Hand-over after the visit to the hotel group.

They want a hotel delivery robot with four powered doors, and a charging dock that stands against a wall. Night shifts are short of staff. A clerk loads an order and picks a room; the robot drives there, calls the lift by radio and opens the right door for the guest.

What they need:

- Two compartments, 10 kg in each, 20 kg in all. Each takes a box 300 mm wide, 260 mm deep and 240 mm high, or two separate orders, each behind its own door.
- It passes a 700 mm opening and turns on the spot within a 700 mm circle. Height is at most 1.2 m. Empty, robot and dock together weigh under 60 kg.
- It drives at 1 m/s, climbs 7 degree ramps and crosses 10 mm lift sills in either direction. On level stone (friction 0.5) it stops within 0.5 m.
- Empty, it must not topple under a 60 N sideways push at 1 m height.
- Doors open within 4 s, come no more than 100 mm out towards the guest, and press on a hand between them with 50 N at most.
- If power fails, orders stay locked and the robot holds on a ramp. An emergency stop must work without software, and one person must then be able to wheel the robot away.
- It runs 9 hours on a charge and is full again within 7. The dock takes 100 to 240 V through a standard C13 lead, and its contacts are dead while the robot is away.
- Indoors on carpet and stone, among glass doors and trays left on the floor. A spilt drink must not reach the electrics. Standing guests use a touch screen.

Volume is 3,000 a year. This is a middle-priced product: cost matters, but a robot stuck in a corridor matters more.

Processes and suppliers are open.

# The design

The 700 mm opening and the 700 mm turning circle settle the plan first. Two 300 mm boxes side by side take 600 mm before I add a wall or a door drive, so the compartments go one above the other, 334 mm apart. The body comes out 459 mm wide and about 550 mm long, with round corners. With the drive axle in the middle, the farthest corner is about 293 mm from the turning centre, a circle of 590 mm. An axle 150 mm further back would make the nose sweep about 850 mm.

**Getting over a lift sill**

I reckon with 71 kg: the 51 kg mass budget, with the dock left in as margin, plus 20 kg of load. A 7 degree ramp asks 71 × 9.81 × sin 7° = 85 N, and rolling at 2% adds 14 N. Over two wheels of 82.5 mm radius that is 4.1 N m each. A bought 6.5 inch hub servo gives 5.5 N m continuously and 15 N m at peak, reaches 1 m/s at 116 rpm, and needs no reducer or outside bearings. Its spring-applied brake holds 6 N m, where the ramp asks 3.5.

Two middle wheels need four castors to stand on. With a rigid axle, front castors on a 10 mm sill would lift the drive wheels 5 mm off the floor and strand the robot. So each wheel hangs on a trailing arm with 15 mm of travel each way. The spring gives 103 N at 140 mm from the pivot, so 147 N at the wheel, 98 mm from it; wheel and arm bring that to about 187 N.

I put the pivot low, 52 mm above the floor, because braking unloads the wheel by 52/98 of the braking force. At friction 0.5 each tyre then keeps 187 / (1 + 0.53 × 0.5) = 148 N and brakes with 74 N. A pivot at axle height would leave 66 N.

The castors stand only 124 mm from the middle, since their 61 mm sweep has to stay inside the skirt. The tyres stand at 185 mm. A spring-steel strip, 4 mm thick, joins the two arms. They rise together freely, but a lean twists the strip and loads the outer tyre. The coil springs alone resist a lean with under 3 N for each millimetre between the wheels; the strip adds about 22 N.

The base plate is 3 mm S355. Under each castor nut a 6 mm doubler runs to the nearest post, at the rear to two, so a blow at a sill goes into the posts and does not bend the plate.

**Doors that stay close to the guest**

A leaf is about 220 mm wide and wraps some 145 mm back round the corner. Hinged at its rear edge, it would swing √(220² + 145²) − 145 = 118 mm past the nose, against 100 allowed. One shutter per tier would expose both orders at once. I hang each leaf on a parallelogram with 114 mm arms: it steps 70 mm forward, moves 167 mm sideways and stays parallel. Both leaves open leave 2 × (167 + 1.5) = 337 mm. The price is width: open leaves stand well out beside the body, so the robot drives only with them shut.

An upright 10 mm shaft carries an arm at top and bottom. A 10 rpm worm gear motor drives it through 24 and 40 teeth, so 100 degrees take 2.8 s. Closing onto the silicone seal asks about 5 N at 105 mm, or 0.5 N m, against 1 N m available. The pinion sits on a tolerance ring that slips at 0.75 N m, which is 1.25 N m at the shaft. Across the centre seam the lever is 44.5 mm when shut, so a trapped hand feels 28 N even if the controller fails. The meeting edges are turned in 11 mm deep to press with a broad face.

A solenoid bolt drops in front of the shut top arm. Its spring pushes it out and current draws it in, so a dead robot stays locked. A removable divider splits each tier, and either shut leaf traps its front flange.

**Frame, skins and tooling**

Decks on posts carry the load and the covers only close the body, so a scratched cover can be changed. The lower deck is steel. The two above are 3 mm aluminium; the middle one in steel would put almost 3 kg more at 580 mm height. A cross of 18 mm square tube welded on it stiffens it under the upper compartment, because the lower leaves pass only 2 mm under the band there.

At 3,000 a year injection moulds pay for the covers, liners and doors: nearly all ABS, 3 mm outside, with draft and with bosses along the pull. Large sheet parts would need costly press tools, so they are laser cut and folded. Door arms run to 24,000 a year and are stamped; sectors and pinions, 12,000 each, are sintered.

Each liner drains into a sill moulded as a tray. Aluminium cheeks and a moulded ceiling shut the shafts, gears and locks out of the compartment.

**Sensing, power and stopping**

A lidar looks out through a slot between base and lower doors. One camera in the pod looks 50 degrees down for trays; the other looks level. Ultrasonic sensors cover glass, and a contact strip runs round the front of the bumper.

The battery is 48 V, 12 Ah. I estimate 57 W on average, so 576 × 0.95 / 57 = 9.6 h. The dock gives 3 A, of which the waking robot takes about 0.8, so a charge lasts 12 / 2.2 = 5.5 h. A relay is to keep the dock's plungers dead until the robot is there.

The stop button has two contacts. Either one cuts the drives and lets the brakes close, with no program involved. A separate fused button feeds the brakes open while someone wheels the robot away. For a flat or broken battery each robot is to come with a release pack, 48 V and 1 Ah on a 1.2 m lead, that goes on the battery's plug in its place. It isn't in the model yet.

The power trunk climbs one rear post and the data cables the other. Motor leads leave the axles inward with a slack loop.

**Building and servicing it**

The base is built first: posts, castors, wheel units, boards, battery bay, lidar. Then each tier gets its liner and door shafts before the deck above closes it. Side covers are screwed on from inside, then come the head, the leaves and the skirts. The battery slides out through a rear hatch. The base boards are the bad spot: the upper body has to come off its six posts to reach them.

**What it meets and what it does not**

- Opening, turning and height: met, at 459 mm wide, a 590 mm circle and about 1,080 mm high.
- Mass: met on the budget of 51 kg with the dock; to be weighed.
- Payload: 10 kg a tier is designed in; deck sag to be tested.
- Box: met with the divider out, between cheeks 354 mm apart and leaves that open 337 mm. A wide box rides on the divider's 10 mm ribs, with 262 mm of height above them and at least 290 mm of depth.
- Separate orders: met, four with both dividers in.
- Speed and ramp: met, 1 m/s, and 4.1 of 5.5 N m. On a carpeted ramp 5.5 N m leaves 48 N for rolling, 7% of the weight; the drag of the hotels' carpet is to be measured.
- Sills: met forwards at a roll; from rest the drive tyres themselves need friction 0.54 at a 10 mm edge. If they halt there, the controller is to back off 30 mm and come again at 0.2 m/s: the edge lies nearer the arm's pivot and loads each tyre with about 305 N, so at friction 0.5 the tyres lack 21 N and rolling takes 14 N, both made up within 5 mm, so under 0.2 J, and 71 kg bring 1.4 J. A castor pair carries about 161 N and needs 0.93 of that, 149 N, to climb 10 mm; the tyres pull about 250 N. Backwards from rest they pull 148 N at friction 0.5 and shed 78 N on to the castors, so that a pair carries about 200 N and needs 186 N: this is missed on smooth stone. It must take sills nose first until a run-up backwards, no faster than the contact strip at the rear allows, is programmed and tested. Backing off 30 mm for the run-up forwards waits for that strip as well; until then tyres that halt at an edge on smooth stone stay there, so starting forwards from such an edge is missed too.
- Stopping: 148 / 71 = 2.1 m/s², so 0.24 m on the level once the brakes grip: met if sensing and brakes together react within 0.26 s, which is to be timed. Down a 7 degree ramp it takes about 0.6 m.
- Toppling: the empty robot goes over at an estimated 76 N; to be tested. It starts to rock at under 20 N.
- Doors: met, 2.8 s, 70 mm and 28 N; the clutch's spread is to be tested.
- Locked orders, holding on a ramp, emergency stop: met. Wheeling away is met while the battery has charge. With it flat or broken it is missed until the release pack is added. One person then switches the robot off, undoes the hatch's four screws, unplugs the battery, plugs in the pack and holds the release button. The battery has to be unplugged first, or the pack would drain into it. The brakes draw 0.35 A, so 1 Ah lasts over 2 hours; the pack must be kept charged.
- Running 9 h and charging in 7 h: estimated at 9.6 and 5.5 h, to be tested. Once ageing takes the battery below 94% of its capacity, it misses the 9 h; a larger pack or a date for changing it must be settled before release.
- C13 lead, 100 to 240 V: met. Dead contacts: not shown yet; the dock has its relay, but the circuit that senses the robot has still to be drawn and tested.
- Obstacles and spills: to be tested. The body hides the rear from the lidar, so backing is for docking and sills. Nobody behind it is felt either, so obstacles at the rear are missed: the rear needs a contact strip across its whole width that stops the wheels, below the charging contacts and proud of them yet clear of the parked dock. The skirt has only about 11 mm of height there, half of it sloping, so its rear has to be redrawn for the strip, and a backing speed to suit has to be worked out.
- Touch screen: met, 11.6 inch, sloping 28 degrees.
- Lift call: the screen computer has the radio; its link to the hotels' lifts is to be tested.
- Price: not costed; parts, moulds and assembly have to be priced at 3,000 a year before release.

**Open before release**

The model that follows has none of these yet, and each holds up its release:

- run-up for sills, forwards and backwards
- contact strip and backing speed at the rear
- release pack for the brakes
- circuit that senses the robot at the dock
- larger battery, or a date for changing it
- costing at 3,000 a year

design.py (build123d, millimetres) builds the pieces and their assembly, and ends with product, the parts list, where each made piece names the folder of its shop programs. Its other words: bodies: what moves as one, the first standing still; joins: how the copies of a body hold; joints: a tree, each at 0 in the pose drawn; stops: copies that meet at the end of a range; loops: pins that close a linkage; couples: gears, screws, belts and cables; rolls: how it runs on the floor; springs: their two ends; order: each copy with the way it comes from, and how far; show: about six seconds of the product at work; along: threaded on before the wire is fixed; carries: the load of its use; yearly: how many are made in a year; spec: the ratings, loads, sizes and flows of such a product; drives: what moves each axis; tools: tool points with their payload; harnesses: wires and cables with their ends, holds and runs, cut to length. Part 1 of 6:

FILE: design.py
"""Hotel delivery robot with four powered doors, parked at its charging dock. The front is -X, the robot's right +Y."""
import functools
import math

from build123d import *


# ---------------------------------------------------------------- skin
WALL = 3
SEAM = 1  # between fixed covers
DOOR_GAP = 3
PIN_DRAFT = 0.6  # of bosses and their holes
# Rows of a body: front x and z, rear x and z, half width, fullness of the plan
HULL = ((-266, 50, 270, 50, 226, 2.4), (-268, 140, 271, 140, 229, 2.4), (-262, 244, 270, 244, 229.5, 2.4),
        (-251, 400, 265, 400, 229.5, 2.4), (-238, 573, 255, 573, 229.5, 2.4), (-227, 710, 243, 720, 229, 2.5),
        (-216, 800, 228, 845, 227, 2.6), (-205, 855, 205, 940, 221, 2.7), (-193, 895, 168, 1000, 212, 2.9),
        (-183, 920, 146, 1035, 203, 3.2), (-171, 940, 124, 1060, 195, 3.5), (-158, 956, 92, 1075, 187, 3.8),
        (-146, 965, 53, 1071, 181, 4.2))
DOOR_INSET = (4, 4, 4, 4, 4, 4, 4, 4, 3, 1, 0, 0, 0)  # the doors lie this far inside the side covers, row by row
FRONT = tuple((*row[:4], row[4] - inset, row[5]) for row, inset in zip(HULL, DOOR_INSET))
NECK = ((-280, 818, 275, 818, 276, 2.6), (-200, 866, 195, 866, 196, 2.6), (-190, 886, 122, 1012, 182, 3), (-290, 912, 200, 1110, 270, 3))
SCOOP_FRONT = ((250, -12, -112), (170, 70, -30))  # at a y: x of the scoop's front bevel at its foot and its top
SCOOP_Z = (826, 970, 1140)  # foot, front top, rear top
SCOOP_BLEND, SCOOP_CORNER = 6, 50
SKIRT = ((-266, 30, 268, 30, 222, 2.4), (-270, 36, 272, 36, 227, 2.4), (-272, 110, 274.5, 110, 232, 2.4))
SKIRT_TOP = ((-300, 84), (-156, 84), (-134, 64), (165, 64), (215, 104), (300, 104))  # x, z
LIP = ((-284, 187, 300, 187, 256, 2.4), (-232, 229, 240, 229, 194, 2.4))  # the bevel under the lidar slot
SLOT_FLOOR, SLOT_TOP, SLOT_FALL = 218, 243, 3
SLOT_BACK = ((-106, 110), (38, 200), (76, 260))  # x, y of the slot's back wall
SLOT_EDGE = 206  # y at which the side cover takes over the slot's floor
SCALLOP = ((-290, 24), (-214, 104), (-232, 160), (-290, 176))  # its floor, x and y
SCALLOP_Z, SCALLOP_FLARE = 178, (42, 30, 25, 0)  # each facet leans out by so many degrees
LIP_BLEND, SCALLOP_BLEND = 8, (8, 3)  # in a scallop's corners, and round its rim
RANGE_EYE = (0.62, 192, 32, 9)  # share of the way along the inner facet, z, length, width
SONAR_Y, SONAR_Z, SONAR_D = (99, 125), 145, 15
SONAR_BACK, SONAR_EAR = -238, 14  # x of a sonar's board, and how far its screws lie above and below it
DOOR_EDGE = ((-112, 243), (-99, 573), (-87, 800), (-87, 825), (-91, 846), (-110, 889), (-130, 932))  # x, z
FRAME_BEVEL = 24
BAND_Z = (564, 582)
HEAD_SEAM = ((-100, 962), (200, 1090))  # x, z
BACK_HALF = 120  # half width of rear cover and hatch
HEAD_LIP = (BACK_HALF - 2, 5, 1.8)  # half width, height and root of the lip inside the head's rear edge
HATCH_TOP = 236
LENS_X, LENS_Z = -232, 72  # front end and foot of the corner lamps
LENS_T, LENS_TURN, LENS_LIP = 2.4, 35, (36, 8, 1.5)  # a lens's wall, and how far it faces forward; length, height and thickness of the lip that seats it
STRIP_Z, STRIP_PROUD, STRIP_END = (38, 54), 4, -150  # contact strip on the bumper
STRIP_LEAD = (-263, 0, sum(STRIP_Z) / 2)
GLASS = (108, 178, 2)  # half length along the slope, half width, thickness
DISPLAY = (158, 268, 6)  # 11.6 inch panel
POD_Z, POD_BACK, POD_HOOD = 929, -162, -151  # its roof runs on under the head shell
POD = ((-148, 91, 25.6, 30.7), (-165, 90, 25, 29.6), (-180, 89, 24.5, 28.7), (-198, 86, 23.8, 27.2), (-212, 78, 22.6, 24.8), (-222, 64, 20, 21),
       (-227, 48, 15, 15))  # x, half width, height above and below its middle
POD_OUTLINE = ((0, 0.83), (0.13, 0.81), (0.27, 0.79), (0.45, 0.89), (0.68, 1), (0.92, 0.7), (1, 0), (0.91, -0.68), (0.66, -0.98), (0.3, -1), (0, -1))  # three lobes on top
CHIN, CHIN_TILT, CHIN_HALF = (-214, 913), 50, 52  # the facet under the pod: its middle, how far it looks down, half its width
POD_WINDOW, POD_EYE = (96, 20, 1), (23, 40, 15)  # the pane in that facet; y, length and height of the floor camera's opening
NOSE_WINDOW, NOSE_EYE = (88, 14, 932.5), (36, 11)  # length, height and z of the black pane flush in the pod's tip; the level camera's opening
RELIEF, RELIEF_X, RELIEF_LEAN = ((-20, 888), (62, 888), (86, 906), (86, 940), (-20, 940)), -190, (0.05, 0.36)  # the hollow under the pod: y and z of its floor, which leans as the door does
RELIEF_CORNER, RELIEF_BLEND = 14, 4
DOOR_RETURN = 11  # depth of the blunt edge where two leaves meet
CROWN_EYE, CROWN_WINDOW, CROWN_Z = (84, 18), (44, 26, 2), 1073  # x and diameter of the upward camera, its oval window, and the seat of that
BROW_LIGHT = (15, 5, 14)  # front end, and how far its edges lie under the brow
BROW_LEAD = (40, 969.4)  # x, z

# ---------------------------------------------------------------- frame
CLEAR = {3: 3.4, 4: 4.5, 5: 5.5, 6: 6.6, 12: 12.5}  # clearance holes
CLINCH = {3: (4.2, 6.3, 1.5), 4: (5.4, 7.9, 2), 5: (6.4, 8.7, 2)}  # self-clinching nuts: hole, body, height
PILOT = {2.9: 2.3, 3.5: 2.8, 4.2: 3.3}  # for tapping screws
PLATE_T, PLATE_BEND = 3, 4
PLATE_Z = 87  # underside of the base plate, on the castors
PLATE_TOP = PLATE_Z + PLATE_T
TIER = 334
DECK = tuple(SLOT_TOP + PLATE_T + k * TIER for k in range(3))  # top faces of lower, middle and head deck
UNDER = tuple(z - PLATE_T for z in DECK)
BOW, CORNER = 520, 125  # radii of a deck's ends and corners
PLATE_PLAN, LOWER_PLAN, MIDDLE_PLAN = (-259, 262, 218), (-254, 262, 216), (-230, 247, 216)  # front, rear, half width
HEAD_PLAN = ((-161, 0), (-161, 157), (-122, 197), (-84, 207), (-56, 207), (-30, 182), (80, 176), (132, 150), (160, 98), (160, 70), (130, 70), (130, 0))
POST = (25, 14)
FRONT_POST, REAR_POST = (-68.5, 206), (152, 85)
FRONT_POST_TOP = 897
BASE_POSTS, BASE_POST_D = ((-91, 100), (135, 170), (222, 138)), 16
DOUBLER_T, DOUBLER_SEAT, DOUBLER_PAD = 6, (28, 25), 11  # thickness; radius round a front and a rear castor; radius under a post
POST_FOOT = PLATE_TOP + DOUBLER_T
TAB_W, TAB_HOLE = 20, 18  # a deck's tabs, and the height of their holes
SIDE_TABS = ((180, 190, DECK[0] + 50), (176, 185, UNDER[1] - TAB_HOLE), (204, 165, DECK[1] + TAB_HOLE), (55, 166, DECK[2] + TAB_HOLE))
BACK_TABS = ((240, 72, DECK[0] + TAB_HOLE), (226, 85, UNDER[1] - TAB_HOLE), (REAR_POST[0] + POST[1] / 2, REAR_POST[1], 888))
HATCH_TABS = ((240, 107, 144), (240, 107, UNDER[0] - TAB_HOLE - 3))
NOSE_TABS = ((-245, 62, 135), (-198, 172, 135))
SIDE_LUGS_Z = (330, 510, 660, 790)
FLOOR_LUGS = ((-103, 206), (102, 206))
LUG_T, LUG_W = 2.4, 14
SKIRT_TOWERS = ((232, 28), (121, 200))
BAND_SCREWS, BAND_FLANGE = ((-222, 40), (-203, 140)), 22
LINING_SCREWS = ((-95, 30), (10, 169))
TRUNK_HOLE, TRUNK_HOLE_D = (178, 116), 32
FLOOR_HOLES, CABIN_HOLE, GROMMET_D = ((-200, 0), (208, 0)), (166, -52), 20
DECK_TUBE, DECK_SPINE, DECK_RIB = (18, 1.5), (-200, 140), (-35, 136)  # the cross on the middle deck: tube and wall; ends of the spine; x and end of a rib

# ---------------------------------------------------------------- running gear
WHEEL_D, WHEEL_W, TRACK = 165, 45, 370
AXLE_Z = WHEEL_D / 2
WHEEL_BAY = (-95, 88)  # the tyre moves forward as it rises, and keeps 5 clear with its bump buffer squeezed
AXLE_D, AXLE_FLATS = 16, 14  # the hub motor's axle
BRAKE_D, BRAKE_Z = 100, (-32, -14)  # the hub motor's brake, from the wheel's middle
ARM_Y, ARM_T, ARM_SWING = 146, 12, 9
AXLE_END = ARM_Y - ARM_T / 2 - 4 - TRACK / 2  # from the wheel's middle
PIVOT, PIVOT_Y = (-98, 52), 134  # x, z; it hangs low, so that braking takes little load off the wheel
PIVOT_D, HUB_D, HUB_L, HUB_SPIGOT = 10, 22, 40, 18
HUB_SHOULDER = ARM_Y - ARM_T / 2 - PIVOT_Y + HUB_L / 2
CLAMP_PITCH, CLAMP = 34, (50, 12, 12)
BRACKET_X, BRACKET_HALF, BRACKET_L, BRACKET_PITCH = -89, 21.3, 44, 24
DAMPER_X, DAMPER_Y, DAMPER_Z = 42, 134, (77, 217)
DAMPER_SPRING, SPRING_SEAT = (26, 2.5, 80), 28  # outside, wire, fitted length; height of its lower seat
BUMP_BUFFER, REBOUND_BUFFER = (18, 12), (14, 4)  # diameter and length; they end the wheel's travel
TOWER_Y, TOWER_W, TOWER_TOP, TOWER_FOOT, TOWER_PITCH = 119, 64, 44, 32, 44
CASTOR, CASTOR_WHEEL, CASTOR_W, CASTOR_TRAIL = (174, 124), (75, 17), 46, 20
CASTOR_ROOM = 66  # radius kept free round a stem; the wheels sweep 61
CASTOR_STEM, CASTOR_SEAT = (12, 27), 36  # thread and its length; across the flats of the flange under the plate
ROLL_STRIP, ROLL_SEAT, ROLL_PITCH = (32, 312, 4), (-58, 50), 17  # the anti-roll strip; x and z of its seat under each arm; its screws

# ---------------------------------------------------------------- door drives
SHAFT = (-112, 188)
SHAFT_D, SHAFT_FLAT, JOURNAL_D, COLLAR = 10, 3.5, 6, (8, 0.6)
BEARING = (6, 13, 5)  # 686
BLOCK_H, BLOCK_EAR, BLOCK_TURN = 6.5, 16, (355, 25)  # the blocks' turn on top of a deck and under it
BLOCK_PILOT, SHAFT_FLOAT = (14, 1.4), 1  # the deck's hole and the depth of a block's spigot; the shaft stands on its lower bearing and slides in the upper
LINK, LINK_T, LINK_SHUT, DOOR_SWING = 114, 3, 247, 100
LINK_Z = (8.5, TIER - PLATE_T - 24)  # undersides of the bottom and the top arm, above the deck
FOLLOWER_OFFSET, TAIL, TAIL_W, TAIL_TURN = 62, 40, 12, 145
PIN_D, BUSH_D, ARM_W, FOLLOWER_W = 5, 7, 20, 18
PIN_PLAY = 0.05  # in a hanger's reamed holes
MODULE, SECTOR_TEETH, PINION_TEETH, MESH_TURN = 1.25, 40, 24, 300
SECTOR_TURN = MESH_TURN + 5.5 * 360 / SECTOR_TEETH
SECTOR_H, SECTOR_HUB, SECTOR_FACE, PINION_H, PINION_DROP = 12.5, 18, 6, 7, 14.5
CLUTCH, CLUTCH_COLLAR, CLUTCH_HUB_H, SET_SCREW_Z = (14, 16), 20, 13.5, 10.3  # seat and bore of the tolerance ring; ring and pinion stop on the collar
LEAD_IN = 0.5
GUARD, GUARD_SCREW, GUARD_PEG = (17.5, 2.4, 18), (-22, 12), (-27, 7)  # inner radius, wall, depth; x and y; x and hole
LOCK, LOCK_STROKE, LOCK_PLAY = (12, 28, 5), 4.5, 0.7  # barrel, its length, bolt
MOTOR_HOLES = [(x, y) for x in (-25, 8) for y in (-9, 9)]
HANGER_T, HANGER_X = 2, ((-238, -222), (-214, -172))  # where bottom and top hanger meet the door, by tier
HANGER_W, HANGER_H, HANGER_HOLES = (40, 80), 48, ((-12, 25), (12, 25), (0, 42))  # the screws lie clear of the sill's rim and the ceiling
PANEL_DEPTH, PANEL_WALL, PANEL_SCREWS = 16, 2, ((32, 90), (32, 225), (132, 160))  # y, and z above the deck


def polar(centre, radius, degrees):
    return (centre[0] + radius * math.cos(math.radians(degrees)), centre[1] + radius * math.sin(math.radians(degrees)))


FOLLOWER = (SHAFT[0], SHAFT[1] - FOLLOWER_OFFSET)
ARM_PIN, FOLLOWER_PIN = polar(SHAFT, LINK, LINK_SHUT), polar(FOLLOWER, LINK, LINK_SHUT)
PINION = polar(SHAFT, MODULE * (SECTOR_TEETH + PINION_TEETH) / 2, MESH_TURN)
TAIL_OPEN = LINK_SHUT + TAIL_TURN - DOOR_SWING
END_SWITCHES = [polar(polar(FOLLOWER, 70, LINK_SHUT), FOLLOWER_W / 2 - LOCK_PLAY, LINK_SHUT + 90),  # the follower's edge reaches it only where the bolt can drop
                polar(polar(FOLLOWER, 26, TAIL_OPEN), TAIL_W / 2 - 2, TAIL_OPEN - 90)]
DOOR_STOPS = [polar(polar(FOLLOWER, 85, LINK_SHUT), (FOLLOWER_W + PIN_D) / 2, LINK_SHUT + 90),  # shut, the follower lies on the first; open, its tail on the second
              polar(polar(FOLLOWER, TAIL, TAIL_OPEN), (TAIL_W + PIN_D) / 2, TAIL_OPEN - 90)]
DOOR_LOCK = polar(polar(SHAFT, 66, LINK_SHUT), (ARM_W + LOCK[2]) / 2 + LOCK_PLAY, LINK_SHUT - 90)  # its bolt drops in front of the shut top arm
HANGER_Y = (ARM_PIN[1], ARM_PIN[1] - FOLLOWER_OFFSET / 2)
HANGER_Z = tuple(z + LINK_T + 1 for z in LINK_Z)

# ---------------------------------------------------------------- cabin
CABIN_W, CABIN_H, CABIN_FLOOR = 390, 300, 28
LINER_WALL, LINER_TAPER = 2.5, 4.2
LINER_X = (FRONT_POST[0] - POST[0] / 2 - LINER_WALL, REAR_POST[0] - POST[1] / 2)
LINER_CHAMFER = ((22, 44), (70, 72))  # of the upper liner's top corners, at its mouth and its back
LINER_SCREWS_Z = (70, 270)
FAN, FAN_PITCH, FAN_Z = (60, 25), 50, 170
LAMP_Z, LAMP_PITCH, LAMP_STAND, LAMP_PANE = 240, 84, 9, (33, 24, 1)
LINER_SPRUE = 6
SILL_EDGE = (((-240.5, 0), (-238.5, 54), (-232, 60), (-232, 94), (-214.5, 146), (-184.5, 182)),  # by tier: it follows the shut leaves' panels and foot hangers
             ((-216, 0), (-214.5, 54), (-208, 60), (-208, 96), (-192.5, 146), (-165, 182)))
SILL_FOOT, SILL_LIP = (-200, -176), 8  # x of the front screws, by tier
DOOR_SEAL = 5  # the shut leaves squeeze it by about 1, which takes up the play of their pins
CHEEK_T, CHEEK_Y, CHEEK_SCREWS_Z = 1.2, 177, (55, 240)  # two cheeks and a ceiling carry each liner on to its doors, and shut links, gears and locks out of the cabin
CHEEK_FOOT, CHEEK_FRONT = LINER_TAPER + 0.3, ((-187, -177, -171), (-168, -156, -137))  # it ends over the sill's rim, and drips inside it; x of its front edge at foot, two thirds and top
CEILING_H, CEILING_HALF, CEILING_BACK, CEILING_LIP = 272.5, 181, -62, 5  # its lips reach down behind the cheeks
CEILING_FRONT = (((-216, 78), (-199, 140), -168.5), ((-166, 128), (-156, 155), -133))  # by tier: the arc of its front corner
CEILING_SCREWS = ((-122, 18), (-97, 55))
SEAL_T, SILL_GAP = 2, 1.2  # the seal between sill and liner
BUFFERS = ((-60, 50), (-10, 50))
DIVIDER_T, DIVIDER_H, DIVIDER_FLANGE = 3, CABIN_H - 12, 12  # the flange lies between the shut leaves' panels, close behind their meeting edges
DIVIDER_FRONT = ((-246, -235, -225), (-221, -208, -178))  # x of its front edge at floor, middle and top

# ---------------------------------------------------------------- electrics
BOARD_T, BOARD_STAND, BOARD_INSET = 1.6, 7, 4.5
BOARDS = {"Power board": (88, 170), "Drive board": (70, 82), "Control board": (56, 130), "Door board": (56, 84), "Lamp board": (26, 94), "Dock board": (50, 76)}
TRUNK, LOGIC, SAFETY = "BUS24 BUS12 GND CANH CANL STOP_B", "GND CANH CANL", "SAFE_A GND SAFE_B GND FREE"
SUPPLY = "+12V +5V GND DRIVE_ON VSENSE STOP_OK RELAY_OK DOCKED PLUGGED BEACON"
DOOR_NETS = "MA_{0} MB_{0} +24V GND SHUT_{0} +24V GND OPEN_{0} +24V LOCK_{0} BOLT_{0} GND"
PLUGS = {  # family, place on the board, nets from pin 1 on
    "Power board": {"J1": ("XT60", (32, -20), "GND VBAT"), "J2": ("XT30", (-37, 24), "GND VDRIVE"), "J3": ("XT30", (-37, -50), "GND VDRIVE"),
                    "J4": ("VH", (34, 20), "DOCK GND JACK GND"), "J5": ("VH", (-12, 44), "SWITCH GND"), "J6": ("XH", (36, 57), "RESCUE FREE BUS24 BUS24 BUS12 GND STOP_A GND STOP_B"),
                    "J7": ("VH", (36, -42), "PC12 GND"), "J8": ("XH", (-19, -77), SUPPLY), "J9": ("PH", (37, 35), "+5V GND BEACON"),
                    "J10": ("PH", (-38, 60), SAFETY), "J11": ("PH", (-38, -66), SAFETY)},
    "Drive board": {"J1": ("XT30", (19.5, 34), "GND VDRIVE"), "J2": ("MSTB", (29, 0), "U V W"), "J3": ("PH", (10, -35), "+5V GND HALL_U HALL_V HALL_W ENC_A ENC_B"), "J4": ("XH", (-30, -2), LOGIC),
                    "J5": ("PH", (30, 16), "VBRAKE BRAKE"), "J6": ("PH", (-30.5, 16), SAFETY)},
    "Control board": {"J1": ("XH", (2, -58), SUPPLY), "J2": ("XH", (22, 26), LOGIC), "J3": ("XH", (22, -4), LOGIC), "J4": ("PH", (8, 58), "CANH CANL"), "J5": ("PH", (22, -42), "TX RX GND"),
                      "J6": ("PH", (-23, 42), "+5V TRIG_R ECHO_R GND +5V RANGE_R GND"), "J7": ("PH", (-23, -42), "+5V TRIG_L ECHO_L GND +5V RANGE_L GND"),
                      "J8": ("PH", (-23, 0), "BUMP GND +12V BLUE +12V BLUE")},
    "Door board": {"J1": ("XH", (6, 37), TRUNK), "J2": ("PH", (-23, 17), DOOR_NETS.format("R")), "J3": ("PH", (-23, -17), DOOR_NETS.format("L")),
                   "J4": ("XH", (0, -37), "+24V FAN +24V WHITE UV"), "J5": ("PH", (23, -14), "+12V BROW"), "J6": ("XH", (-4, 27), TRUNK), "J7": ("XH", (23, 27), "ARMED STOP_B")},
    "Lamp board": {"J1": ("PH", (0, 0), "+24V WHITE UV")},
    "Dock board": {"J1": ("VH", (18, -22), "CHARGER GND"), "J2": ("VH", (-17, -22), "DOCK RETURN"), "J3": ("PH", (-19, 8), "+5V BEAM_R +5V BEAM_L")}}
POWER_AT, DRIVE_AT, CONTROL_AT = (36, 0), (-47, 43), (-115, 0)
DOOR_BOARD_AT = ((208, 0), (84, 0))
BATTERY, BATTERY_X = (150, 190, 85), 161
BATTERY_SOCKET, BATTERY_DATA = ((BATTERY[0] / 2, y, 72) for y in (-60, 60))  # XT60 and JST GH, behind the hatch
BAY_T, BAY_SCREWS, BAY_NOTCH = 2, ((105, 108), (220, 108)), (147, 210)  # x of the notch round the rear doubler
TRAY_HALF, TRAY_TOP, TRAY_SCREW = 70, 107, (BATTERY_X, 82)
BAY_TOP = TRAY_TOP + BATTERY[2] + 4 + BAY_T
LID_Z, LID_T, FOAM_T = 122, 4, 6
COMPUTER, COMPUTER_X = (104, 100, 36), 186  # it leaves through the hatch; its screws lie behind the liner, under holes in the deck
LIDAR_X, LIDAR_D, LIDAR_SEAT, LIDAR_PITCH = -188, 64, 168, 48
SEAT_HALF, SEAT_L = 42, 76
ROCKER = (-70, 193)
CONTACT_X, CONTACT_Z, CONTACT_STRIP = 273, (56, 82), (76, 14, 3)
CONTACT_BLOCK, CONTACT_TAB, JACK_Y = (170, 42, 104), (254, 54, 66), -73  # width, foot, top
CORNER_LED = (-196, 176, 45)
CAMERA_SCREWS, POD_SCREW_Y, POD_SPACER = 16, 62, 38
CAMERA_DEPTH = (23, 21.5)  # from the chin to the floor camera's shelf, and from the tip to the level camera's
CAMERA_Z = POD_Z + 3
HEAD_BOSSES, HEAD_WEB = (58, 146), (74, 13, 3)  # the display bracket: half length, depth and thickness of its web
HEAD_WALL, HEAD_FLANGE, HEAD_LEG = 131, 26, 24  # half width and least depth of its two walls; width of a leg
HEAD_FOOT, HEAD_TAB = (-90, HEAD_WALL - HEAD_LEG / 2), (30, 100, 954)
SCREEN_COMPUTER, SCREEN_COMPUTER_X = (80, 96, 22), -40
SOCKETS = {"USB-A": (12.6, 5.2, 12), "RJ45": (12, 7, 13), "Micro-Fit 2x1": (7.2, 7.2, 6), "JST XH 3": (10, 6, 5), "JST XH 4": (12.5, 6, 5), "JST PH 2": (6, 4.7, 4.5),
           "JST GH 4": (6.4, 4.4, 3), "DF13 2x15": (22, 5.4, 4), "U.FL": (3.4, 3.4, 0.8)}  # width, height and depth of each standard's socket
FRONT_PORTS = {"power": ("Micro-Fit 2x1", -30), "serial": ("JST XH 3", -10), "lidar": ("USB-A", 16)}  # of the navigation computer, by y
SIDE_PORTS = {"right eye": ("USB-A", -30), "left eye": ("USB-A", -9), "network": ("RJ45", 12)}  # by x
PORT_Z = 13
TOP_PORTS = {"network": ("RJ45", 28, -38), "power": ("JST XH 4", 28, 36), "crown": ("JST GH 4", 28, 16), "display": ("DF13 2x15", 12, 0), "right speaker": ("JST PH 2", 10, 40),
             "left speaker": ("JST PH 2", 10, -40), "antenna 1": ("U.FL", -4, 40), "antenna 2": ("U.FL", -4, -40), "antenna 3": ("U.FL", -4, 24)}  # of the screen computer
SPEAKER = (104, 108)
RING_T = 0.8  # a ring terminal
STOP_BUTTON = (166, 964)  # x of its pad, z
RELEASE_BUTTON = (164, 50, 964)  # the middle of its pad; the brakes stay open while it is held

# ---------------------------------------------------------------- dock
DOCK_X, DOCK_HALF, DOCK_Z = (288, 383), 115, (4, 305)
DOCK_T, DOCK_BOSS = 2, 40
DOCK_SCREWS, CARRIER_Y, CARRIER_T = ((92, 28), (92, 274)), 28, 4
PLUNGER_D, PLUNGER_TRAVEL, PLUNGER_SPRING = 12, 4, (11, 0.9, 18)
CHARGER, CHARGER_Z, CHARGER_PORT, DOCK_BOARD_AT = (130, 80, 50), 215, 40, (52, 118)
INLET, INLET_PINS = (357, 96), ((-7, -2), (7, -2), (0, 2))  # x, z; live, neutral and earth
BEAM_PITCH, BEAM_WINDOW, WASHER_T = 18, (22, 2, 12), 0.5  # between the homing emitters; width of a window, and its edges above or below the receiver; a spring washer
KEYHOLE, WALL_BUFFERS = (95, 200), ((70, 20), (70, 284))  # y, z


# ---------------------------------------------------------------- tools of the trade
SIDES = (1, -1)  # right, left
X, Y, Z = Vector(1, 0, 0), Vector(0, 1, 0), Vector(0, 0, 1)
UP, DOWN = (Align.CENTER, Align.CENTER, Align.MIN), (Align.CENTER, Align.CENTER, Align.MAX)


def at(point, way):
    """A place whose Z axis points along way."""
    return Plane(point, z_dir=way).location


def both(points):
    """Points of the right side, each followed by its twin on the left."""
    return [(p[0], side * p[1], *p[2:]) for p in points for side in SIDES]


def whole(points):
    """A symmetric outline from its right half."""
    return [*points, *((x, -y) for x, y in reversed(points) if y)]


def block(x0, x1, y0, y1, z0, z1):
    return Solid.make_box(x1 - x0, y1 - y0, z1 - z0, Plane((x0, y0, z0)))


def zone(points, y0=-300, y1=300):
    """An outline of the side view, extruded across the robot."""
    return Solid.extrude(Face(Wire.make_polygon([(x, y0, z) for x, z in points])), Y * (y1 - y0))


def peg(point, way, d, length, draft=0):
    """A boss, cup or hole that is d across at point and widens along way."""
    plane = Plane(point, z_dir=way)
    if draft:
        return Solid.make_cone(d / 2, d / 2 + length * math.tan(math.radians(draft)), length, plane)
    return Solid.make_cylinder(d / 2, length, plane)


def grown(points, by):
    """A counter-clockwise outline whose edges are moved out, all alike or each by its own amount."""
    moves = by if isinstance(by, (list, tuple)) else [by] * len(points)
    corners = [Vector(p) for p in points]
    normals = [(b - a).normalized().cross(Z) for a, b in zip(corners, corners[1:] + corners[:1])]
    out = []
    for k, corner in enumerate(corners):
        n, m = normals[k - 1], normals[k]
        point = corner + (m.cross(Z) * moves[k - 1] - n.cross(Z) * moves[k]) / n.cross(m).Z
        out.append((point.X, point.Y))
    return out


def ruled(*outlines):
    return Solid.make_loft([Wire.make_polygon(points) for points in outlines], ruled=True)


def ring(points):
    return Wire([Edge.make_spline(points, periodic=True, parameters=list(range(len(points) + 1)))])


def plan(row, count=32, ends=4.6):
    """Points round one row: a bowed front and back, round corners and nearly flat sides."""
    xf, zf, xr, zr, half, full = row
    middle, along = Vector(xf + xr, 0, zf + zr) / 2, Vector(xr - xf, 0, zr - zf) / 2
    points = []
    for k in range(count):
        c, s, r = math.cos(k * math.tau / count), math.sin(k * math.tau / count), 1
        for _ in range(20):
            r /= (abs(r * c) ** ends + abs(r * s) ** full) ** (2 / (ends + full))
        points.append(middle + along * (r * c) + Y * (half * r * s))
    return points


def inward(net, depth):
    """Rings of points, moved into their body square to its surface."""
    caps = [(r[len(r) // 4] - r[0]).cross(r[len(r) // 2] - r[0]).normalized() for r in (net[0], net[-1])]
    out = []
    for i, row in enumerate(net):
        moved = []
        for k, point in enumerate(row):
            along = row[(k + 1) % len(row)] - row[k - 1]
            below = along.cross(point - net[i - 1][k]).normalized() if i else -caps[0]
            above = along.cross(net[i + 1][k] - point).normalized() if i + 1 < len(net) else caps[1]
            moved.append(point - (below + above) * (depth / (1 + below.dot(above))))
        out.append(moved)
    return out


def faired(line):
    """The points of a line, with more of them on the smooth curve between."""
    chords = [b - a for a, b in zip(line, line[1:])]
    ways = [(a / a.dot(a) + b / b.dot(b)).normalized() for a, b in zip(chords, chords[1:])]
    ways = [chords[0].normalized() * 2 - ways[0], *ways, chords[-1].normalized() * 2 - ways[-1]]
    points = [p for start, chord, a, b in zip(line, chords, ways, ways[1:]) for p in (start, start + chord / 2 + (a - b) * chord.length / 8)]
    return [*points, line[-1] - ways[-1] * chords[-1].length / 16, line[-1]]


@functools.cache
def body(rows, depth=0, creased=False, start=0):
    """The solid through rows, or what lies deeper than depth inside it; each ring begins at its point number start."""
    net = inward([plan(row) for row in rows], depth)
    if not creased:
        net = zip(*(faired(line) for line in zip(*net)))
    return Solid.make_loft([ring([*points[start:], *points[:start]]) for points in net], creased)


def hit(solid, point, way):
    """Where a ray from inside leaves the solid."""
    found = [p for p, _ in solid.find_intersection_points(Axis(point, way)) if (p - Vector(point)).dot(way) > 0]
    return min(found, key=lambda p: (p - Vector(point)).length)


def mirrored(piece):
    with BuildPart() as left:
        add(piece)
        mirror(about=Plane.XZ, mode=Mode.REPLACE)
    return left.part


# ---------------------------------------------------------------- the skin, as solids; depth 0 is the outside
@functools.cache
def scoop(depth):
    """The hollow that runs round the neck, between shoulder and brow."""
    foot, top, rear = SCOOP_Z
    stations = [*SCOOP_FRONT, *((-y, a, b) for y, a, b in reversed(SCOOP_FRONT))]
    with BuildPart() as hollow:
        add(ruled(*([(a - 1.6 * depth, y, foot), (300, y, foot), (300, y, rear), (b - 1.6 * depth, y, top)] for y, a, b in stations)))
        add(body(NECK, depth, True, 16), mode=Mode.SUBTRACT)
        fillet([edge for edge in hollow.edges() if edge.center().X < 20 and edge.center().Z < NECK[1][1]], SCOOP_CORNER + depth)
    return hollow.part


@functools.cache
def frame_bevel(depth):
    """The narrow facet that leads from the right side cover down to the doors."""
    (x0, z0), (x1, z1), (x2, z2) = DOOR_EDGE[:3]
    sections = []
    for x, z in [(x0, z0 - 8), (x1, z1), ((x1 + x2) / 2, (z1 + z2) / 2), *DOOR_EDGE[2:-1], (DOOR_EDGE[-1][0] - 2, DOOR_EDGE[-1][1] + 4)]:
        low, high = hit(body(FRONT), (x, 0, z), Y), hit(body(HULL), (x + FRAME_BEVEL, 0, z), Y)
        shift = Y * (3 * (z > DOOR_EDGE[-1][1]) - depth)
        a, b = low - (high - low) * 0.4 + shift, high + (high - low) * 0.6 + shift
        sections.append([a, b, b + Y * 20, a + Y * 30])
    return ruled(*sections)


def slot(depth):
    """The lidar slot, with its bevelled lower lip."""
    front = -300
    outline = grown(whole([(front, SLOT_BACK[-1][1]), *reversed(SLOT_BACK)])[::-1], depth)
    with BuildPart() as lip:
        add(body(LIP, depth, True))
        add(zone([(front, SLOT_FLOOR - SLOT_FALL - depth), (DOOR_EDGE[0][0], SLOT_FLOOR - depth), (300, SLOT_FLOOR - depth), (300, 260), (front, 260)]), mode=Mode.SUBTRACT)
    with BuildPart() as gap:
        with BuildSketch(Plane.XY.offset(LIP[0][1] + 5)):
            Polygon(*outline, align=None)
        extrude(amount=SLOT_TOP - LIP[0][1] - 5)
        add(lip.part, mode=Mode.SUBTRACT)
    return gap.part


def scallop_outline(rise, depth=0):
    flare = [math.radians(a) for a in SCALLOP_FLARE]
    return [Vector(x, y, SCALLOP_Z + rise) for x, y in grown(SCALLOP, [rise * math.tan(a) + depth / math.cos(a) for a in flare])]


def scallop(depth):
    """The faceted hollow in front of the right range sensor; its floor falls toward the front."""
    with BuildPart() as hollow:
        add(ruled(scallop_outline(-8, depth), scallop_outline(50, depth)))
        split(bisect_by=Plane((SCALLOP[2][0], 0, SCALLOP_Z - depth), z_dir=(-0.05, 0, 1)))
        boxes = [(edge, edge.bounding_box()) for edge in hollow.edges()]
        fillet([edge for edge, box in boxes if box.min.Z < SCALLOP_Z + 5 and box.max.X > SCALLOP[0][0] + 20], SCALLOP_BLEND[0] + depth)
    return hollow.part


def range_eye(side):
    """The place of a range sensor's window, Z out of the facet."""
    share, z = RANGE_EYE[:2]
    a, b = scallop_outline(z - SCALLOP_Z)[:2]
    normal = (b - a).cross(scallop_outline(0)[0] - a).normalized()
    flip = lambda v: Vector(v.X, side * v.Y, v.Z)
    return Plane(flip(a + (b - a) * share), x_dir=flip(b - a) * side, z_dir=flip(normal)).location


@functools.cache
def upper_skin(depth):
    with BuildPart() as skin:
        add(body(HULL, depth, start=16))
        add(scoop(depth), mode=Mode.SUBTRACT)
        if not depth:
            boxes = [(edge, edge.bounding_box()) for edge in skin.edges()]
            fillet([edge for edge, box in boxes if box.min.X > SCOOP_FRONT[0][2] and box.size.Y > 1], SCOOP_BLEND)
        add(frame_bevel(depth), mode=Mode.SUBTRACT)
    return skin.part


@functools.cache
def lower_skin(depth):
    with BuildPart() as skin:
        add(body(HULL, depth))
        add(slot(depth), mode=Mode.SUBTRACT)
        if not depth:
            fillet(skin.edges(Select.NEW).sort_by(Axis.Z)[0], LIP_BLEND)
        add([scallop(depth), mirrored(scallop(depth))], mode=Mode.SUBTRACT)
        if not depth:
            fillet(skin.edges(Select.NEW), SCALLOP_BLEND[1])
        add(frame_bevel(depth), mode=Mode.SUBTRACT)
    return skin.part


def pod_outline(x, half, above, below):
    return [Vector(x, u * half, POD_Z + v * (above if v > 0 else below)) for v, u in whole([(v, u) for u, v in POD_OUTLINE])]


@functools.cache
def pod_body(depth):
    return Solid.make_loft([ring(points) for points in inward([pod_outline(*row) for row in POD], depth)])


def pod_notch(gap):
    """The pod's outline with a gap round it, drawn along X."""
    return Solid.extrude(Face(ring(pod_outline(POD_HOOD + 1, *(size + gap for size in POD[0][1:])))), -X * 120)


# ---------------------------------------------------------------- covers
def screen_plane():
    """The face of the glass: X up the slope, Z out of the head."""
    xf, zf, xr, zr = HULL[-1][:4]
    return Plane(((xf + xr) / 2, 0, (zf + zr) / 2), x_dir=(xr - xf, 0, zr - zf), z_dir=(zf - zr, 0, xr - xf))


SCREEN = screen_plane()


def door_edge(shift):
    """The line between doors and side covers, from the floor up."""
    return [(DOOR_EDGE[0][0] + shift, 0), *((x + shift, z) for x, z in DOOR_EDGE)]


def head_seam(shift):
    x, z = DOOR_EDGE[-1]
    return [(x, z + shift), *((x, z + shift) for x, z in HEAD_SEAM), (300, HEAD_SEAM[-1][1] + shift)]


def under_skirt_top(shift):
    return zone([(300, 0), (-300, 0), *((x, z + shift) for x, z in SKIRT_TOP)])


def boss(point, way, screw):
    return peg(point, way, 2 * screw, 70, PIN_DRAFT)


def pilot(skin, point, way, screw):
    return peg(point, way, PILOT[screw], (hit(skin, point, way) - Vector(point)).length - WALL - 1, -PIN_DRAFT)


def cup(point, way, depth):
    """The sunk seat of a cover screw whose floor bears on point, as it is at depth in the wall."""
    return peg(Vector(point) + way * (WALL - depth), way, 10 + 1.7 * depth, 75, 1.5)


def back_cup(point, depth):
    """Such a seat in the back, flaring toward its mouth."""
    floor = Plane(Vector(point) + X * (WALL - depth), z_dir=X)
    return Solid.make_loft([Wire.make_circle(5 + 0.85 * depth + flare, floor.offset(x)) for x, flare in ((0, 0), (20, 0.5), (40, 1.2))])


def lug(seat, normal):
    """A forked lug that reaches in from the right cover and lies on a face at seat."""
    plane = Plane(seat, x_dir=Y, z_dir=normal)
    lean = math.tan(math.radians(0.55))
    corners = lambda u: [plane.from_local_coords((u, v * (LUG_W / 2 + 2 * u * lean), LUG_T / 2 + w * (LUG_T / 2 + (u - 4) * lean))) for v, w in ((-1, -1), (1, -1), (1, 1), (-1, 1))]
    with BuildPart() as fork:
        add(ruled(corners(-6), corners(30)))
        with BuildSketch(plane):
            Polygon((-8, -2.5), (2.3, -2.2), (2.3, 2.2), (-8, 2.5), align=None)
        extrude(amount=6, both=True, mode=Mode.SUBTRACT)
    return fork.part


def side_fixings(tier):
    lugs = [lug((LINER_X[0], FRONT_POST[1], z), -X) for z in SIDE_LUGS_Z[2 * tier:2 * tier + 2]]
    return lugs + [boss(point, Y, 4.2) for point in SIDE_TABS[2 * tier:2 * tier + 2]]


@functools.cache
def make_right_lower_cover():
    seam = sum(BAND_Z) / 2 - SEAM / 2
    with BuildPart() as cover:
        add(lower_skin(0))
        add(zone([*door_edge(SEAM / 2)[:2], (DOOR_EDGE[1][0] + SEAM / 2, seam), (300, seam), (300, 0)], BACK_HALF + SEAM), mode=Mode.INTERSECT)
        add([under_skirt_top(SEAM), block(-300, SLOT_BACK[-1][0], 0, SLOT_EDGE, 0, seam + 10)], mode=Mode.SUBTRACT)
        floor_lugs = [lug((x, y, PLATE_Z), -Z) for x, y in FLOOR_LUGS]
        add(lower_skin(WALL).cut(*side_fixings(0), *floor_lugs), mode=Mode.SUBTRACT)
        add([pilot(body(HULL), point, Y, 4.2) for point in SIDE_TABS[:2]], mode=Mode.SUBTRACT)
    return cover.part


def make_left_lower_cover():
    return mirrored(make_right_lower_cover())


@functools.cache
def brow_socket():
    """Where the right brow light's socket ends, inside its cover"""
    x, z = BROW_LEAD
    return Vector(x, round(hit(body(NECK, 0, True, 16), (x, 0, z), Y).Y) - 7, z)


@functools.cache
def make_right_upper_cover():
    seam = sum(BAND_Z) / 2 + SEAM / 2
    with BuildPart() as cover:
        add(upper_skin(0))
        add(zone([(DOOR_EDGE[1][0] + SEAM / 2, seam), *door_edge(SEAM / 2)[3:-1], *head_seam(0), (300, seam)], BACK_HALF + SEAM), mode=Mode.INTERSECT)
        add(upper_skin(WALL).cut(*side_fixings(1)), mode=Mode.SUBTRACT)
        add([pilot(upper_skin(0), point, Y, 4.2) for point in SIDE_TABS[2:]], mode=Mode.SUBTRACT)
        add(peg(brow_socket(), Y, 6.5, 12), mode=Mode.SUBTRACT)
    return cover.part


def make_left_upper_cover():
    return mirrored(make_right_upper_cover())


def vents(centres, length, count):
    """Groups of level slots through the back"""
    with BuildPart() as slots:
        with BuildSketch(Plane.YZ.offset(120)):
            with Locations(*centres), GridLocations(1, 9, 1, count):
                SlotOverall(length, 4)
        extrude(amount=180)
    return slots.part


def back_skin(depth):
    """The skin with the pads of both buttons and the screw seats of rear cover and hatch"""
    x, z = STOP_BUTTON
    with BuildPart() as skin:
        add(upper_skin(depth))
        add([peg((x - depth, 0, z), -X, 52 - 2 * depth, 50, 5), peg(Vector(RELEASE_BUTTON) - X * depth, -X, 34 - 2 * depth, 50, 5)])
        add([back_cup(point, depth) for point in both(BACK_TABS + HATCH_TABS)], mode=Mode.SUBTRACT)
    return skin.part


def make_rear_cover():
    (x0, z0), (x1, z1) = HEAD_SEAM
    with BuildPart() as cover:
        add(back_skin(0))
        add(zone([(x0, HATCH_TOP + SEAM), (300, HATCH_TOP + SEAM), (300, z1), (x1, z1), (x0, z0)], -BACK_HALF, BACK_HALF), mode=Mode.INTERSECT)
        add(back_skin(WALL), mode=Mode.SUBTRACT)
        add([peg(Vector(point) - X, X, CLEAR[4], 6) for point in both(BACK_TABS)], mode=Mode.SUBTRACT)
        add(peg((STOP_BUTTON[0] + 1, 0, STOP_BUTTON[1]), -X, 22.3, 6), mode=Mode.SUBTRACT)  # IEC 60947-5-1 panel holes
        add(peg(Vector(RELEASE_BUTTON) + X, -X, 16.2, 6), mode=Mode.SUBTRACT)
        add(vents([(y, z + FAN_Z) for z in DECK[:2] for y in (-32, 32)], 52, 6), mode=Mode.SUBTRACT)
        add(vents([(y, DECK[2] + 20) for y in (-80, 80)], 44, 3), mode=Mode.SUBTRACT)  # for the speakers
    return cover.part


def make_battery_hatch():
    with BuildPart() as hatch:
        add(back_skin(0))
        add(block(0, 300, -BACK_HALF, BACK_HALF, SKIRT_TOP[-1][1] + SEAM, HATCH_TOP), mode=Mode.INTERSECT)
        add(back_skin(WALL), mode=Mode.SUBTRACT)
        add([peg(Vector(point) - X, X, CLEAR[4], 6) for point in both(HATCH_TABS)], mode=Mode.SUBTRACT)
        add(vents([(y, BAY_TOP - 6) for y in (-64, 0, 64)], 52, 4), mode=Mode.SUBTRACT)
    return hatch.part


def range_hole(side):
    with BuildSketch(Plane(range_eye(side))) as window:
        SlotOverall(RANGE_EYE[2] - 3, RANGE_EYE[3] - 2)
    return Solid.extrude(window.sketch.face().translate(-X), X * 9)


SONAR_SCREWS = both([(SONAR_BACK, sum(SONAR_Y) / 2, SONAR_Z + u * SONAR_EAR) for u in SIDES])


def make_base_cover():
    with BuildPart() as cover:
        add(lower_skin(0))
        add(block(-300, DOOR_EDGE[0][0] - SEAM / 2, -300, 300, 0, SLOT_FLOOR + 5), mode=Mode.INTERSECT)
        add(under_skirt_top(SEAM), mode=Mode.SUBTRACT)
        add(lower_skin(WALL).cut(*(boss(point, -X, 4.2) for point in both(NOSE_TABS)), *(boss(point, -X, 2.9) for point in SONAR_SCREWS)), mode=Mode.SUBTRACT)
        add([pilot(body(HULL), point, -X, 2.9) for point in SONAR_SCREWS], mode=Mode.SUBTRACT)
        add([pilot(body(HULL), point, -X, 4.2) for point in both(NOSE_TABS)], mode=Mode.SUBTRACT)
        add([peg((-220, side * y, SONAR_Z), -X, SONAR_D, 60) for y in SONAR_Y for side in SIDES], mode=Mode.SUBTRACT)
        add([range_hole(side) for side in SIDES], mode=Mode.SUBTRACT)
        with BuildSketch(Plane.XY.offset(SLOT_FLOOR - 10)):  # the bay that slides round the lidar
            add(lidar_bay(0))
        extrude(amount=20, mode=Mode.SUBTRACT)
    return cover.part


def lidar_bay(gap):
    radius = LIDAR_D / 2 + 2 - gap
    with BuildSketch() as bay:
        with Locations((LIDAR_X, 0)):
            Circle(radius)
        Polygon(*whole([polar((LIDAR_X, 0), radius, 94), (-100, radius + 6)])[::-1], align=None)
    return bay.sketch


def slot_back(depth):
    """What lies behind the back wall of the lidar slot."""
    outline = whole([*SLOT_BACK[:2], (SLOT_BACK[1][0] + 40, SLOT_BACK[1][1] + 24), (150, SLOT_BACK[1][1] + 24)])[::-1]
    outline = [p for p in outline if p[0] != SLOT_BACK[1][0]]
    return ruled(*([(x, y, z) for x, y in grown(outline, -depth - lean)] for z, lean in ((SLOT_FLOOR - 10, -0.3), (SLOT_TOP + 10, 1.2))))


def make_slot_lining():
    front = DOOR_EDGE[0][0] + SEAM / 2
    with BuildPart() as lining:
        with BuildSketch(Plane.XY.offset(SLOT_FLOOR)):
            Polygon(*whole([(front, SLOT_EDGE - SEAM), (60, SLOT_EDGE - SEAM)])[::-1], align=None)
            add(lidar_bay(SEAM))
            with Locations((LIDAR_X, 0)):
                Circle(LIDAR_D / 2 + 2, mode=Mode.SUBTRACT)
                Rectangle(36, 100, mode=Mode.SUBTRACT)
        extrude(amount=-WALL)
        add(slot_back(0) & block(-300, 60, SEAM - SLOT_EDGE, SLOT_EDGE - SEAM, SLOT_FLOOR - WALL, SLOT_TOP))
        add(slot_back(WALL) & block(-300, 100, -300, 300, 0, SLOT_TOP - WALL), mode=Mode.SUBTRACT)
        add(slot_back(18), mode=Mode.SUBTRACT)
        with Locations(*both([(x, y, SLOT_TOP) for x, y in LINING_SCREWS])):
            Hole(CLEAR[3] / 2)
        with BuildSketch(Plane.XY.offset(SLOT_TOP)), Locations(*both([(BASE_POSTS[0][0] + 15, BASE_POSTS[0][1])])):  # its flange slides round the front posts
            SlotCenterToCenter(30, BASE_POST_D + 2)
        extrude(amount=-WALL - 1, mode=Mode.SUBTRACT)
        with Locations((*ROCKER, SLOT_FLOOR)):
            Box(28, 11, 10, mode=Mode.SUBTRACT)
    return lining.part


def glass_slab(grow, low, high):
    row = (-GLASS[0] - grow, low, GLASS[0] + grow, low, GLASS[1] + grow, HULL[-1][5])
    return SCREEN * Solid.extrude(Face(ring(plan(row))), Z * (high - low))


def head_room(depth):
    """The inside of the head, under the ledge that carries the glass."""
    rows = [(-GLASS[0] - grow, z, GLASS[0] + grow, z, GLASS[1] + grow, HULL[-1][5]) for grow, z in ((depth - 1, -GLASS[2] - 0.2 - depth), (depth + 13, 4))]
    return body(HULL, depth) - SCREEN * Solid.make_loft([ring(plan(row)) for row in rows], ruled=True)


def head_bosses():
    return [SCREEN.from_local_coords((u * HEAD_BOSSES[0], v * HEAD_BOSSES[1], -HEAD_WEB[1])) for u in SIDES for v in SIDES]


def crown_seat(depth):
    """The oval pocket that seats and clocks the upward camera."""
    with BuildPart() as pocket:
        with BuildSketch(Plane.XY.offset(CROWN_Z - depth)), Locations((CROWN_EYE[0], 0)):
            SlotOverall(*(size + 0.2 + depth for size in CROWN_WINDOW[:2]), rotation=90)
        extrude(amount=8, taper=-32)
    return pocket.part


def head_lip():
    """Backs the top of the rear cover, where a hand pushes the robot or strikes the stop button"""
    half, height, root = HEAD_LIP
    front, rear = (Vector(x, 0, z + SEAM) for x, z in HEAD_SEAM)
    lean, sections = math.tan(math.radians(1)), []
    for k in range(-4, 5):
        middle = hit(body(HULL, WALL), front + Y * (half * k / 4), rear - front) - SCREEN.x_dir * (root / 2 - 0.15)
        sections.append(Wire.make_polygon([middle + SCREEN.x_dir * (u * (root / 2 + w * lean)) + (SCREEN.z_dir + Y * (lean * k / 4)) * w
                                           for u, w in ((-1, -height), (1, -height), (1, height), (-1, height))]))
    return Solid.make_loft(sections)


def make_head_shell(drilled=True):
    seat = GLASS[2] + 0.2
    with BuildPart() as head:
        add(body(HULL))
        add(zone([(-300, DOOR_EDGE[-1][1] + SEAM), *head_seam(SEAM), (300, 1200), (-300, 1200)]), mode=Mode.INTERSECT)
        add(head_room(WALL).cut(crown_seat(WALL), *(peg(point, SCREEN.z_dir, 7, HEAD_WEB[1] - 2, 1) for point in head_bosses())), mode=Mode.SUBTRACT)
        add(head_lip())
        add([glass_slab(0.4, -seat, 5), pod_notch(0.8), crown_seat(0)], mode=Mode.SUBTRACT)
        with BuildSketch(SCREEN):
            RectangleRounded(DISPLAY[0] + 4, DISPLAY[1] + 4, 3)
        extrude(amount=-8, mode=Mode.SUBTRACT)
        add([peg(point, SCREEN.z_dir, PILOT[3.5], HEAD_WEB[1]) for point in head_bosses()], mode=Mode.SUBTRACT)
        if drilled:
            add(peg((CROWN_EYE[0], 0, 1050), Z, CROWN_EYE[1], 40), mode=Mode.SUBTRACT)
    return head.part


LOOK = (-X).rotate(Axis.Y, -CHIN_TILT)
FACET = Plane((CHIN[0], 0, CHIN[1]), x_dir=-Y, z_dir=LOOK)  # Y runs up the chin

POD_TIP = Plane((POD[-1][0], 0, NOSE_WINDOW[2]), x_dir=-Y, z_dir=-X)


def pod_skin(depth):
    """The pod with the facet in its chin, from which one camera sees the floor from 0.1 to 3 m ahead of the bumper"""
    hollow = ruled(*([FACET.from_local_coords((u * (CHIN_HALF + depth + rise / 2), v * 60, rise - 1.5 * depth)) for u, v in ((-1, -1), (1, -1), (1, 1), (-1, 1))] for rise in (0, 30)))
    return pod_body(depth) - hollow


def behind_pod(grow):
    rim = [(POD_BACK, POD_Z - 50), (POD_BACK, POD_Z), (POD_HOOD, POD_Z + 16), (POD_HOOD, POD_Z + 50)]
    return zone([*((x - grow, z) for x, z in rim), (0, POD_Z + 50), (0, POD_Z - 50)])


def pod_screws():
    return both([(POD_BACK - POD_SPACER, POD_SCREW_Y, CAMERA_Z)])


def make_camera_pod():
    with BuildPart() as pod:
        add(pod_skin(0))
        add(behind_pod(0), mode=Mode.SUBTRACT)
        add(pod_skin(2).cut(*(boss(point, -X, 3.5) for point in pod_screws())), mode=Mode.SUBTRACT)
        add([peg(point, -X, PILOT[3.5], point[0] - hit(pod_body(2), point, -X).X - 2, -PIN_DRAFT) for point in pod_screws()], mode=Mode.SUBTRACT)
        with BuildSketch(FACET.offset(-POD_WINDOW[2])), Locations((0, -0.6)):  # the pane's rebate
            RectangleRounded(POD_WINDOW[0] + 0.3, POD_WINDOW[1] + 1.5, 6)
        extrude(amount=3, dir=-X, mode=Mode.SUBTRACT)
        with BuildSketch(POD_TIP):
            RectangleRounded(NOSE_WINDOW[0] + 0.3, NOSE_WINDOW[1] + 0.3, 6)
        extrude(amount=-POD_WINDOW[2], mode=Mode.SUBTRACT)
        for face, side, opening in ((FACET, 1, POD_EYE[1:]), (POD_TIP, -1, NOSE_EYE)):
            with BuildSketch(face.offset(-POD_WINDOW[2])), Locations((-side * POD_EYE[0], 0)):
                RectangleRounded(*opening, 4)
            extrude(amount=6, dir=X, mode=Mode.SUBTRACT)
    return pod.part


def make_pod_window():
    return case(*POD_WINDOW[:2], 0, POD_WINDOW[2], 6)


def make_nose_window():
    return case(*NOSE_WINDOW[:2], 0, POD_WINDOW[2], 6)


def band_body(depth):
    xf, _, xr, _, half, full = FRONT[4]
    return body(((xf - 1.5, BAND_Z[0] - 8, xr, BAND_Z[0] - 8, half + 1, full), (xf + 0.5, DECK[1] + 2.5, xr, DECK[1] + 2.5, half - 0.5, full)), depth, True)


def make_band():
    xf, z, xr, _, half, full = FRONT[4]
    with BuildPart() as band:
        add(band_body(0))
        add(block(-300, DOOR_EDGE[1][0] - SEAM, -300, 300, BAND_Z[0], DECK[1] + 10), mode=Mode.INTERSECT)
        add(band_body(2.5), mode=Mode.SUBTRACT)
        extrude(Face(ring(plan((xf + BAND_FLANGE, z, xr, z, half - BAND_FLANGE + 4, full)))), amount=20, both=True, mode=Mode.SUBTRACT)
        with Locations(*both([(x, y, DECK[1]) for x, y in BAND_SCREWS])):
            Cylinder(CLEAR[3] / 2, 8, mode=Mode.SUBTRACT)
    return band.part


def skirt_towers(end):
    return both([(end * x, y, PLATE_Z) for x, y in SKIRT_TOWERS])


def lens_zones(gap):
    """The notches of the right and the left corner lamp."""
    (x0, z0), (x1, z1) = SKIRT_TOP[1:3]
    rear = x0 - 8 + (x1 - x0) * (z0 - LENS_Z) / (z0 - z1) - gap
    outline = [(LENS_X - 10 + 2 * gap, z0 + 6), (LENS_X + 20 + gap, LENS_Z + gap), (rear, LENS_Z + gap), (rear + 2, z0 + 6)]
    return [zone(outline, side * 60, side * 300) for side in SIDES]


def skirt_body(end, depth):
    return body(SKIRT, depth, True, 8 + 8 * end)


def skirt_half(end):
    """The front (-1) or rear (1) half of the black skirt, open below for wheels and castors."""
    with BuildPart() as skirt:
        add(skirt_body(end, 0))
        add(under_skirt_top(0), mode=Mode.INTERSECT)
        split(bisect_by=Plane((end * SEAM / 2, 0, 0), z_dir=X * end))
        add(skirt_body(end, WALL), mode=Mode.SUBTRACT)
        add([cup(point, -Z, WALL) & skirt_body(end, 1) for point in skirt_towers(end)])
        add([cup(point, -Z, 0) + peg(point, -Z, CLEAR[4], 5) for point in skirt_towers(end)], mode=Mode.SUBTRACT)
        with BuildSketch(Plane.XY.offset(SKIRT[0][1] - 1)):
            add(deck_plan(-257, 259, 214))
            with Locations(*CASTORS):
                Circle(CASTOR_ROOM)
            for x, y, _ in skirt_towers(end):
                with Locations(Pos(x, y) * Rot(0, 0, math.copysign(90, y) if abs(y) > 100 else 90 - 90 * end) * Pos(20, 0)):
                    SlotCenterToCenter(40, 28, mode=Mode.SUBTRACT)
        extrude(amount=WALL + 2, mode=Mode.SUBTRACT)
    return skirt.part


def make_front_skirt(drilled=True):
    with BuildPart() as skirt:
        add(skirt_half(-1))
        add(lens_zones(0), mode=Mode.SUBTRACT)
        if drilled:
            add(peg((-260, 0, sum(STRIP_Z) / 2), -X, 8, 20), mode=Mode.SUBTRACT)  # for the contact strip's lead
    return skirt.part


def contact_outline(x, gap):
    width, foot, top = CONTACT_BLOCK
    return [(x, y, z) for y, z in grown([(-width / 2, foot), (width / 2, foot), (width / 2 + 2, top), (-width / 2 - 2, top)], gap)]


def make_rear_skirt():
    with BuildPart() as skirt:
        add(skirt_half(1))
        add(ruled(contact_outline(255, 0.5), contact_outline(290, 0.5)), mode=Mode.SUBTRACT)
    return skirt.part


def lens_lip(grow):
    """Bounds the lip behind the right lens, which is glued to the inside of the skirt"""
    middle = hit(body(SKIRT, WALL, True), (LENS_X + 48, 0, LENS_Z), Y)
    with BuildPart() as bounds:
        with BuildSketch(Plane(middle, x_dir=Z, z_dir=Y.rotate(Axis.Z, LENS_TURN))):
            Rectangle(LENS_LIP[1] + 2 * grow, LENS_LIP[0] + 2 * grow)
        extrude(amount=8, both=True)
    return bounds.part


@functools.cache
def make_right_lamp_lens():
    with BuildPart() as lens:
        add(body(SKIRT, 0, True))
        add(lens_zones(0.1)[0], mode=Mode.INTERSECT)
        add(under_skirt_top(0), mode=Mode.INTERSECT)
        add(body(SKIRT, LENS_T, True), mode=Mode.SUBTRACT)
        skirt = block(-300, 0, 0, 300, 50, LENS_Z) - body(SKIRT, WALL + 0.1, True)
        add((lens_lip(0) & body(SKIRT, LENS_T - 0.5, True)) - body(SKIRT, WALL + LENS_LIP[2], True) - skirt)
    return lens.part


def make_left_lamp_lens():
    return mirrored(make_right_lamp_lens())
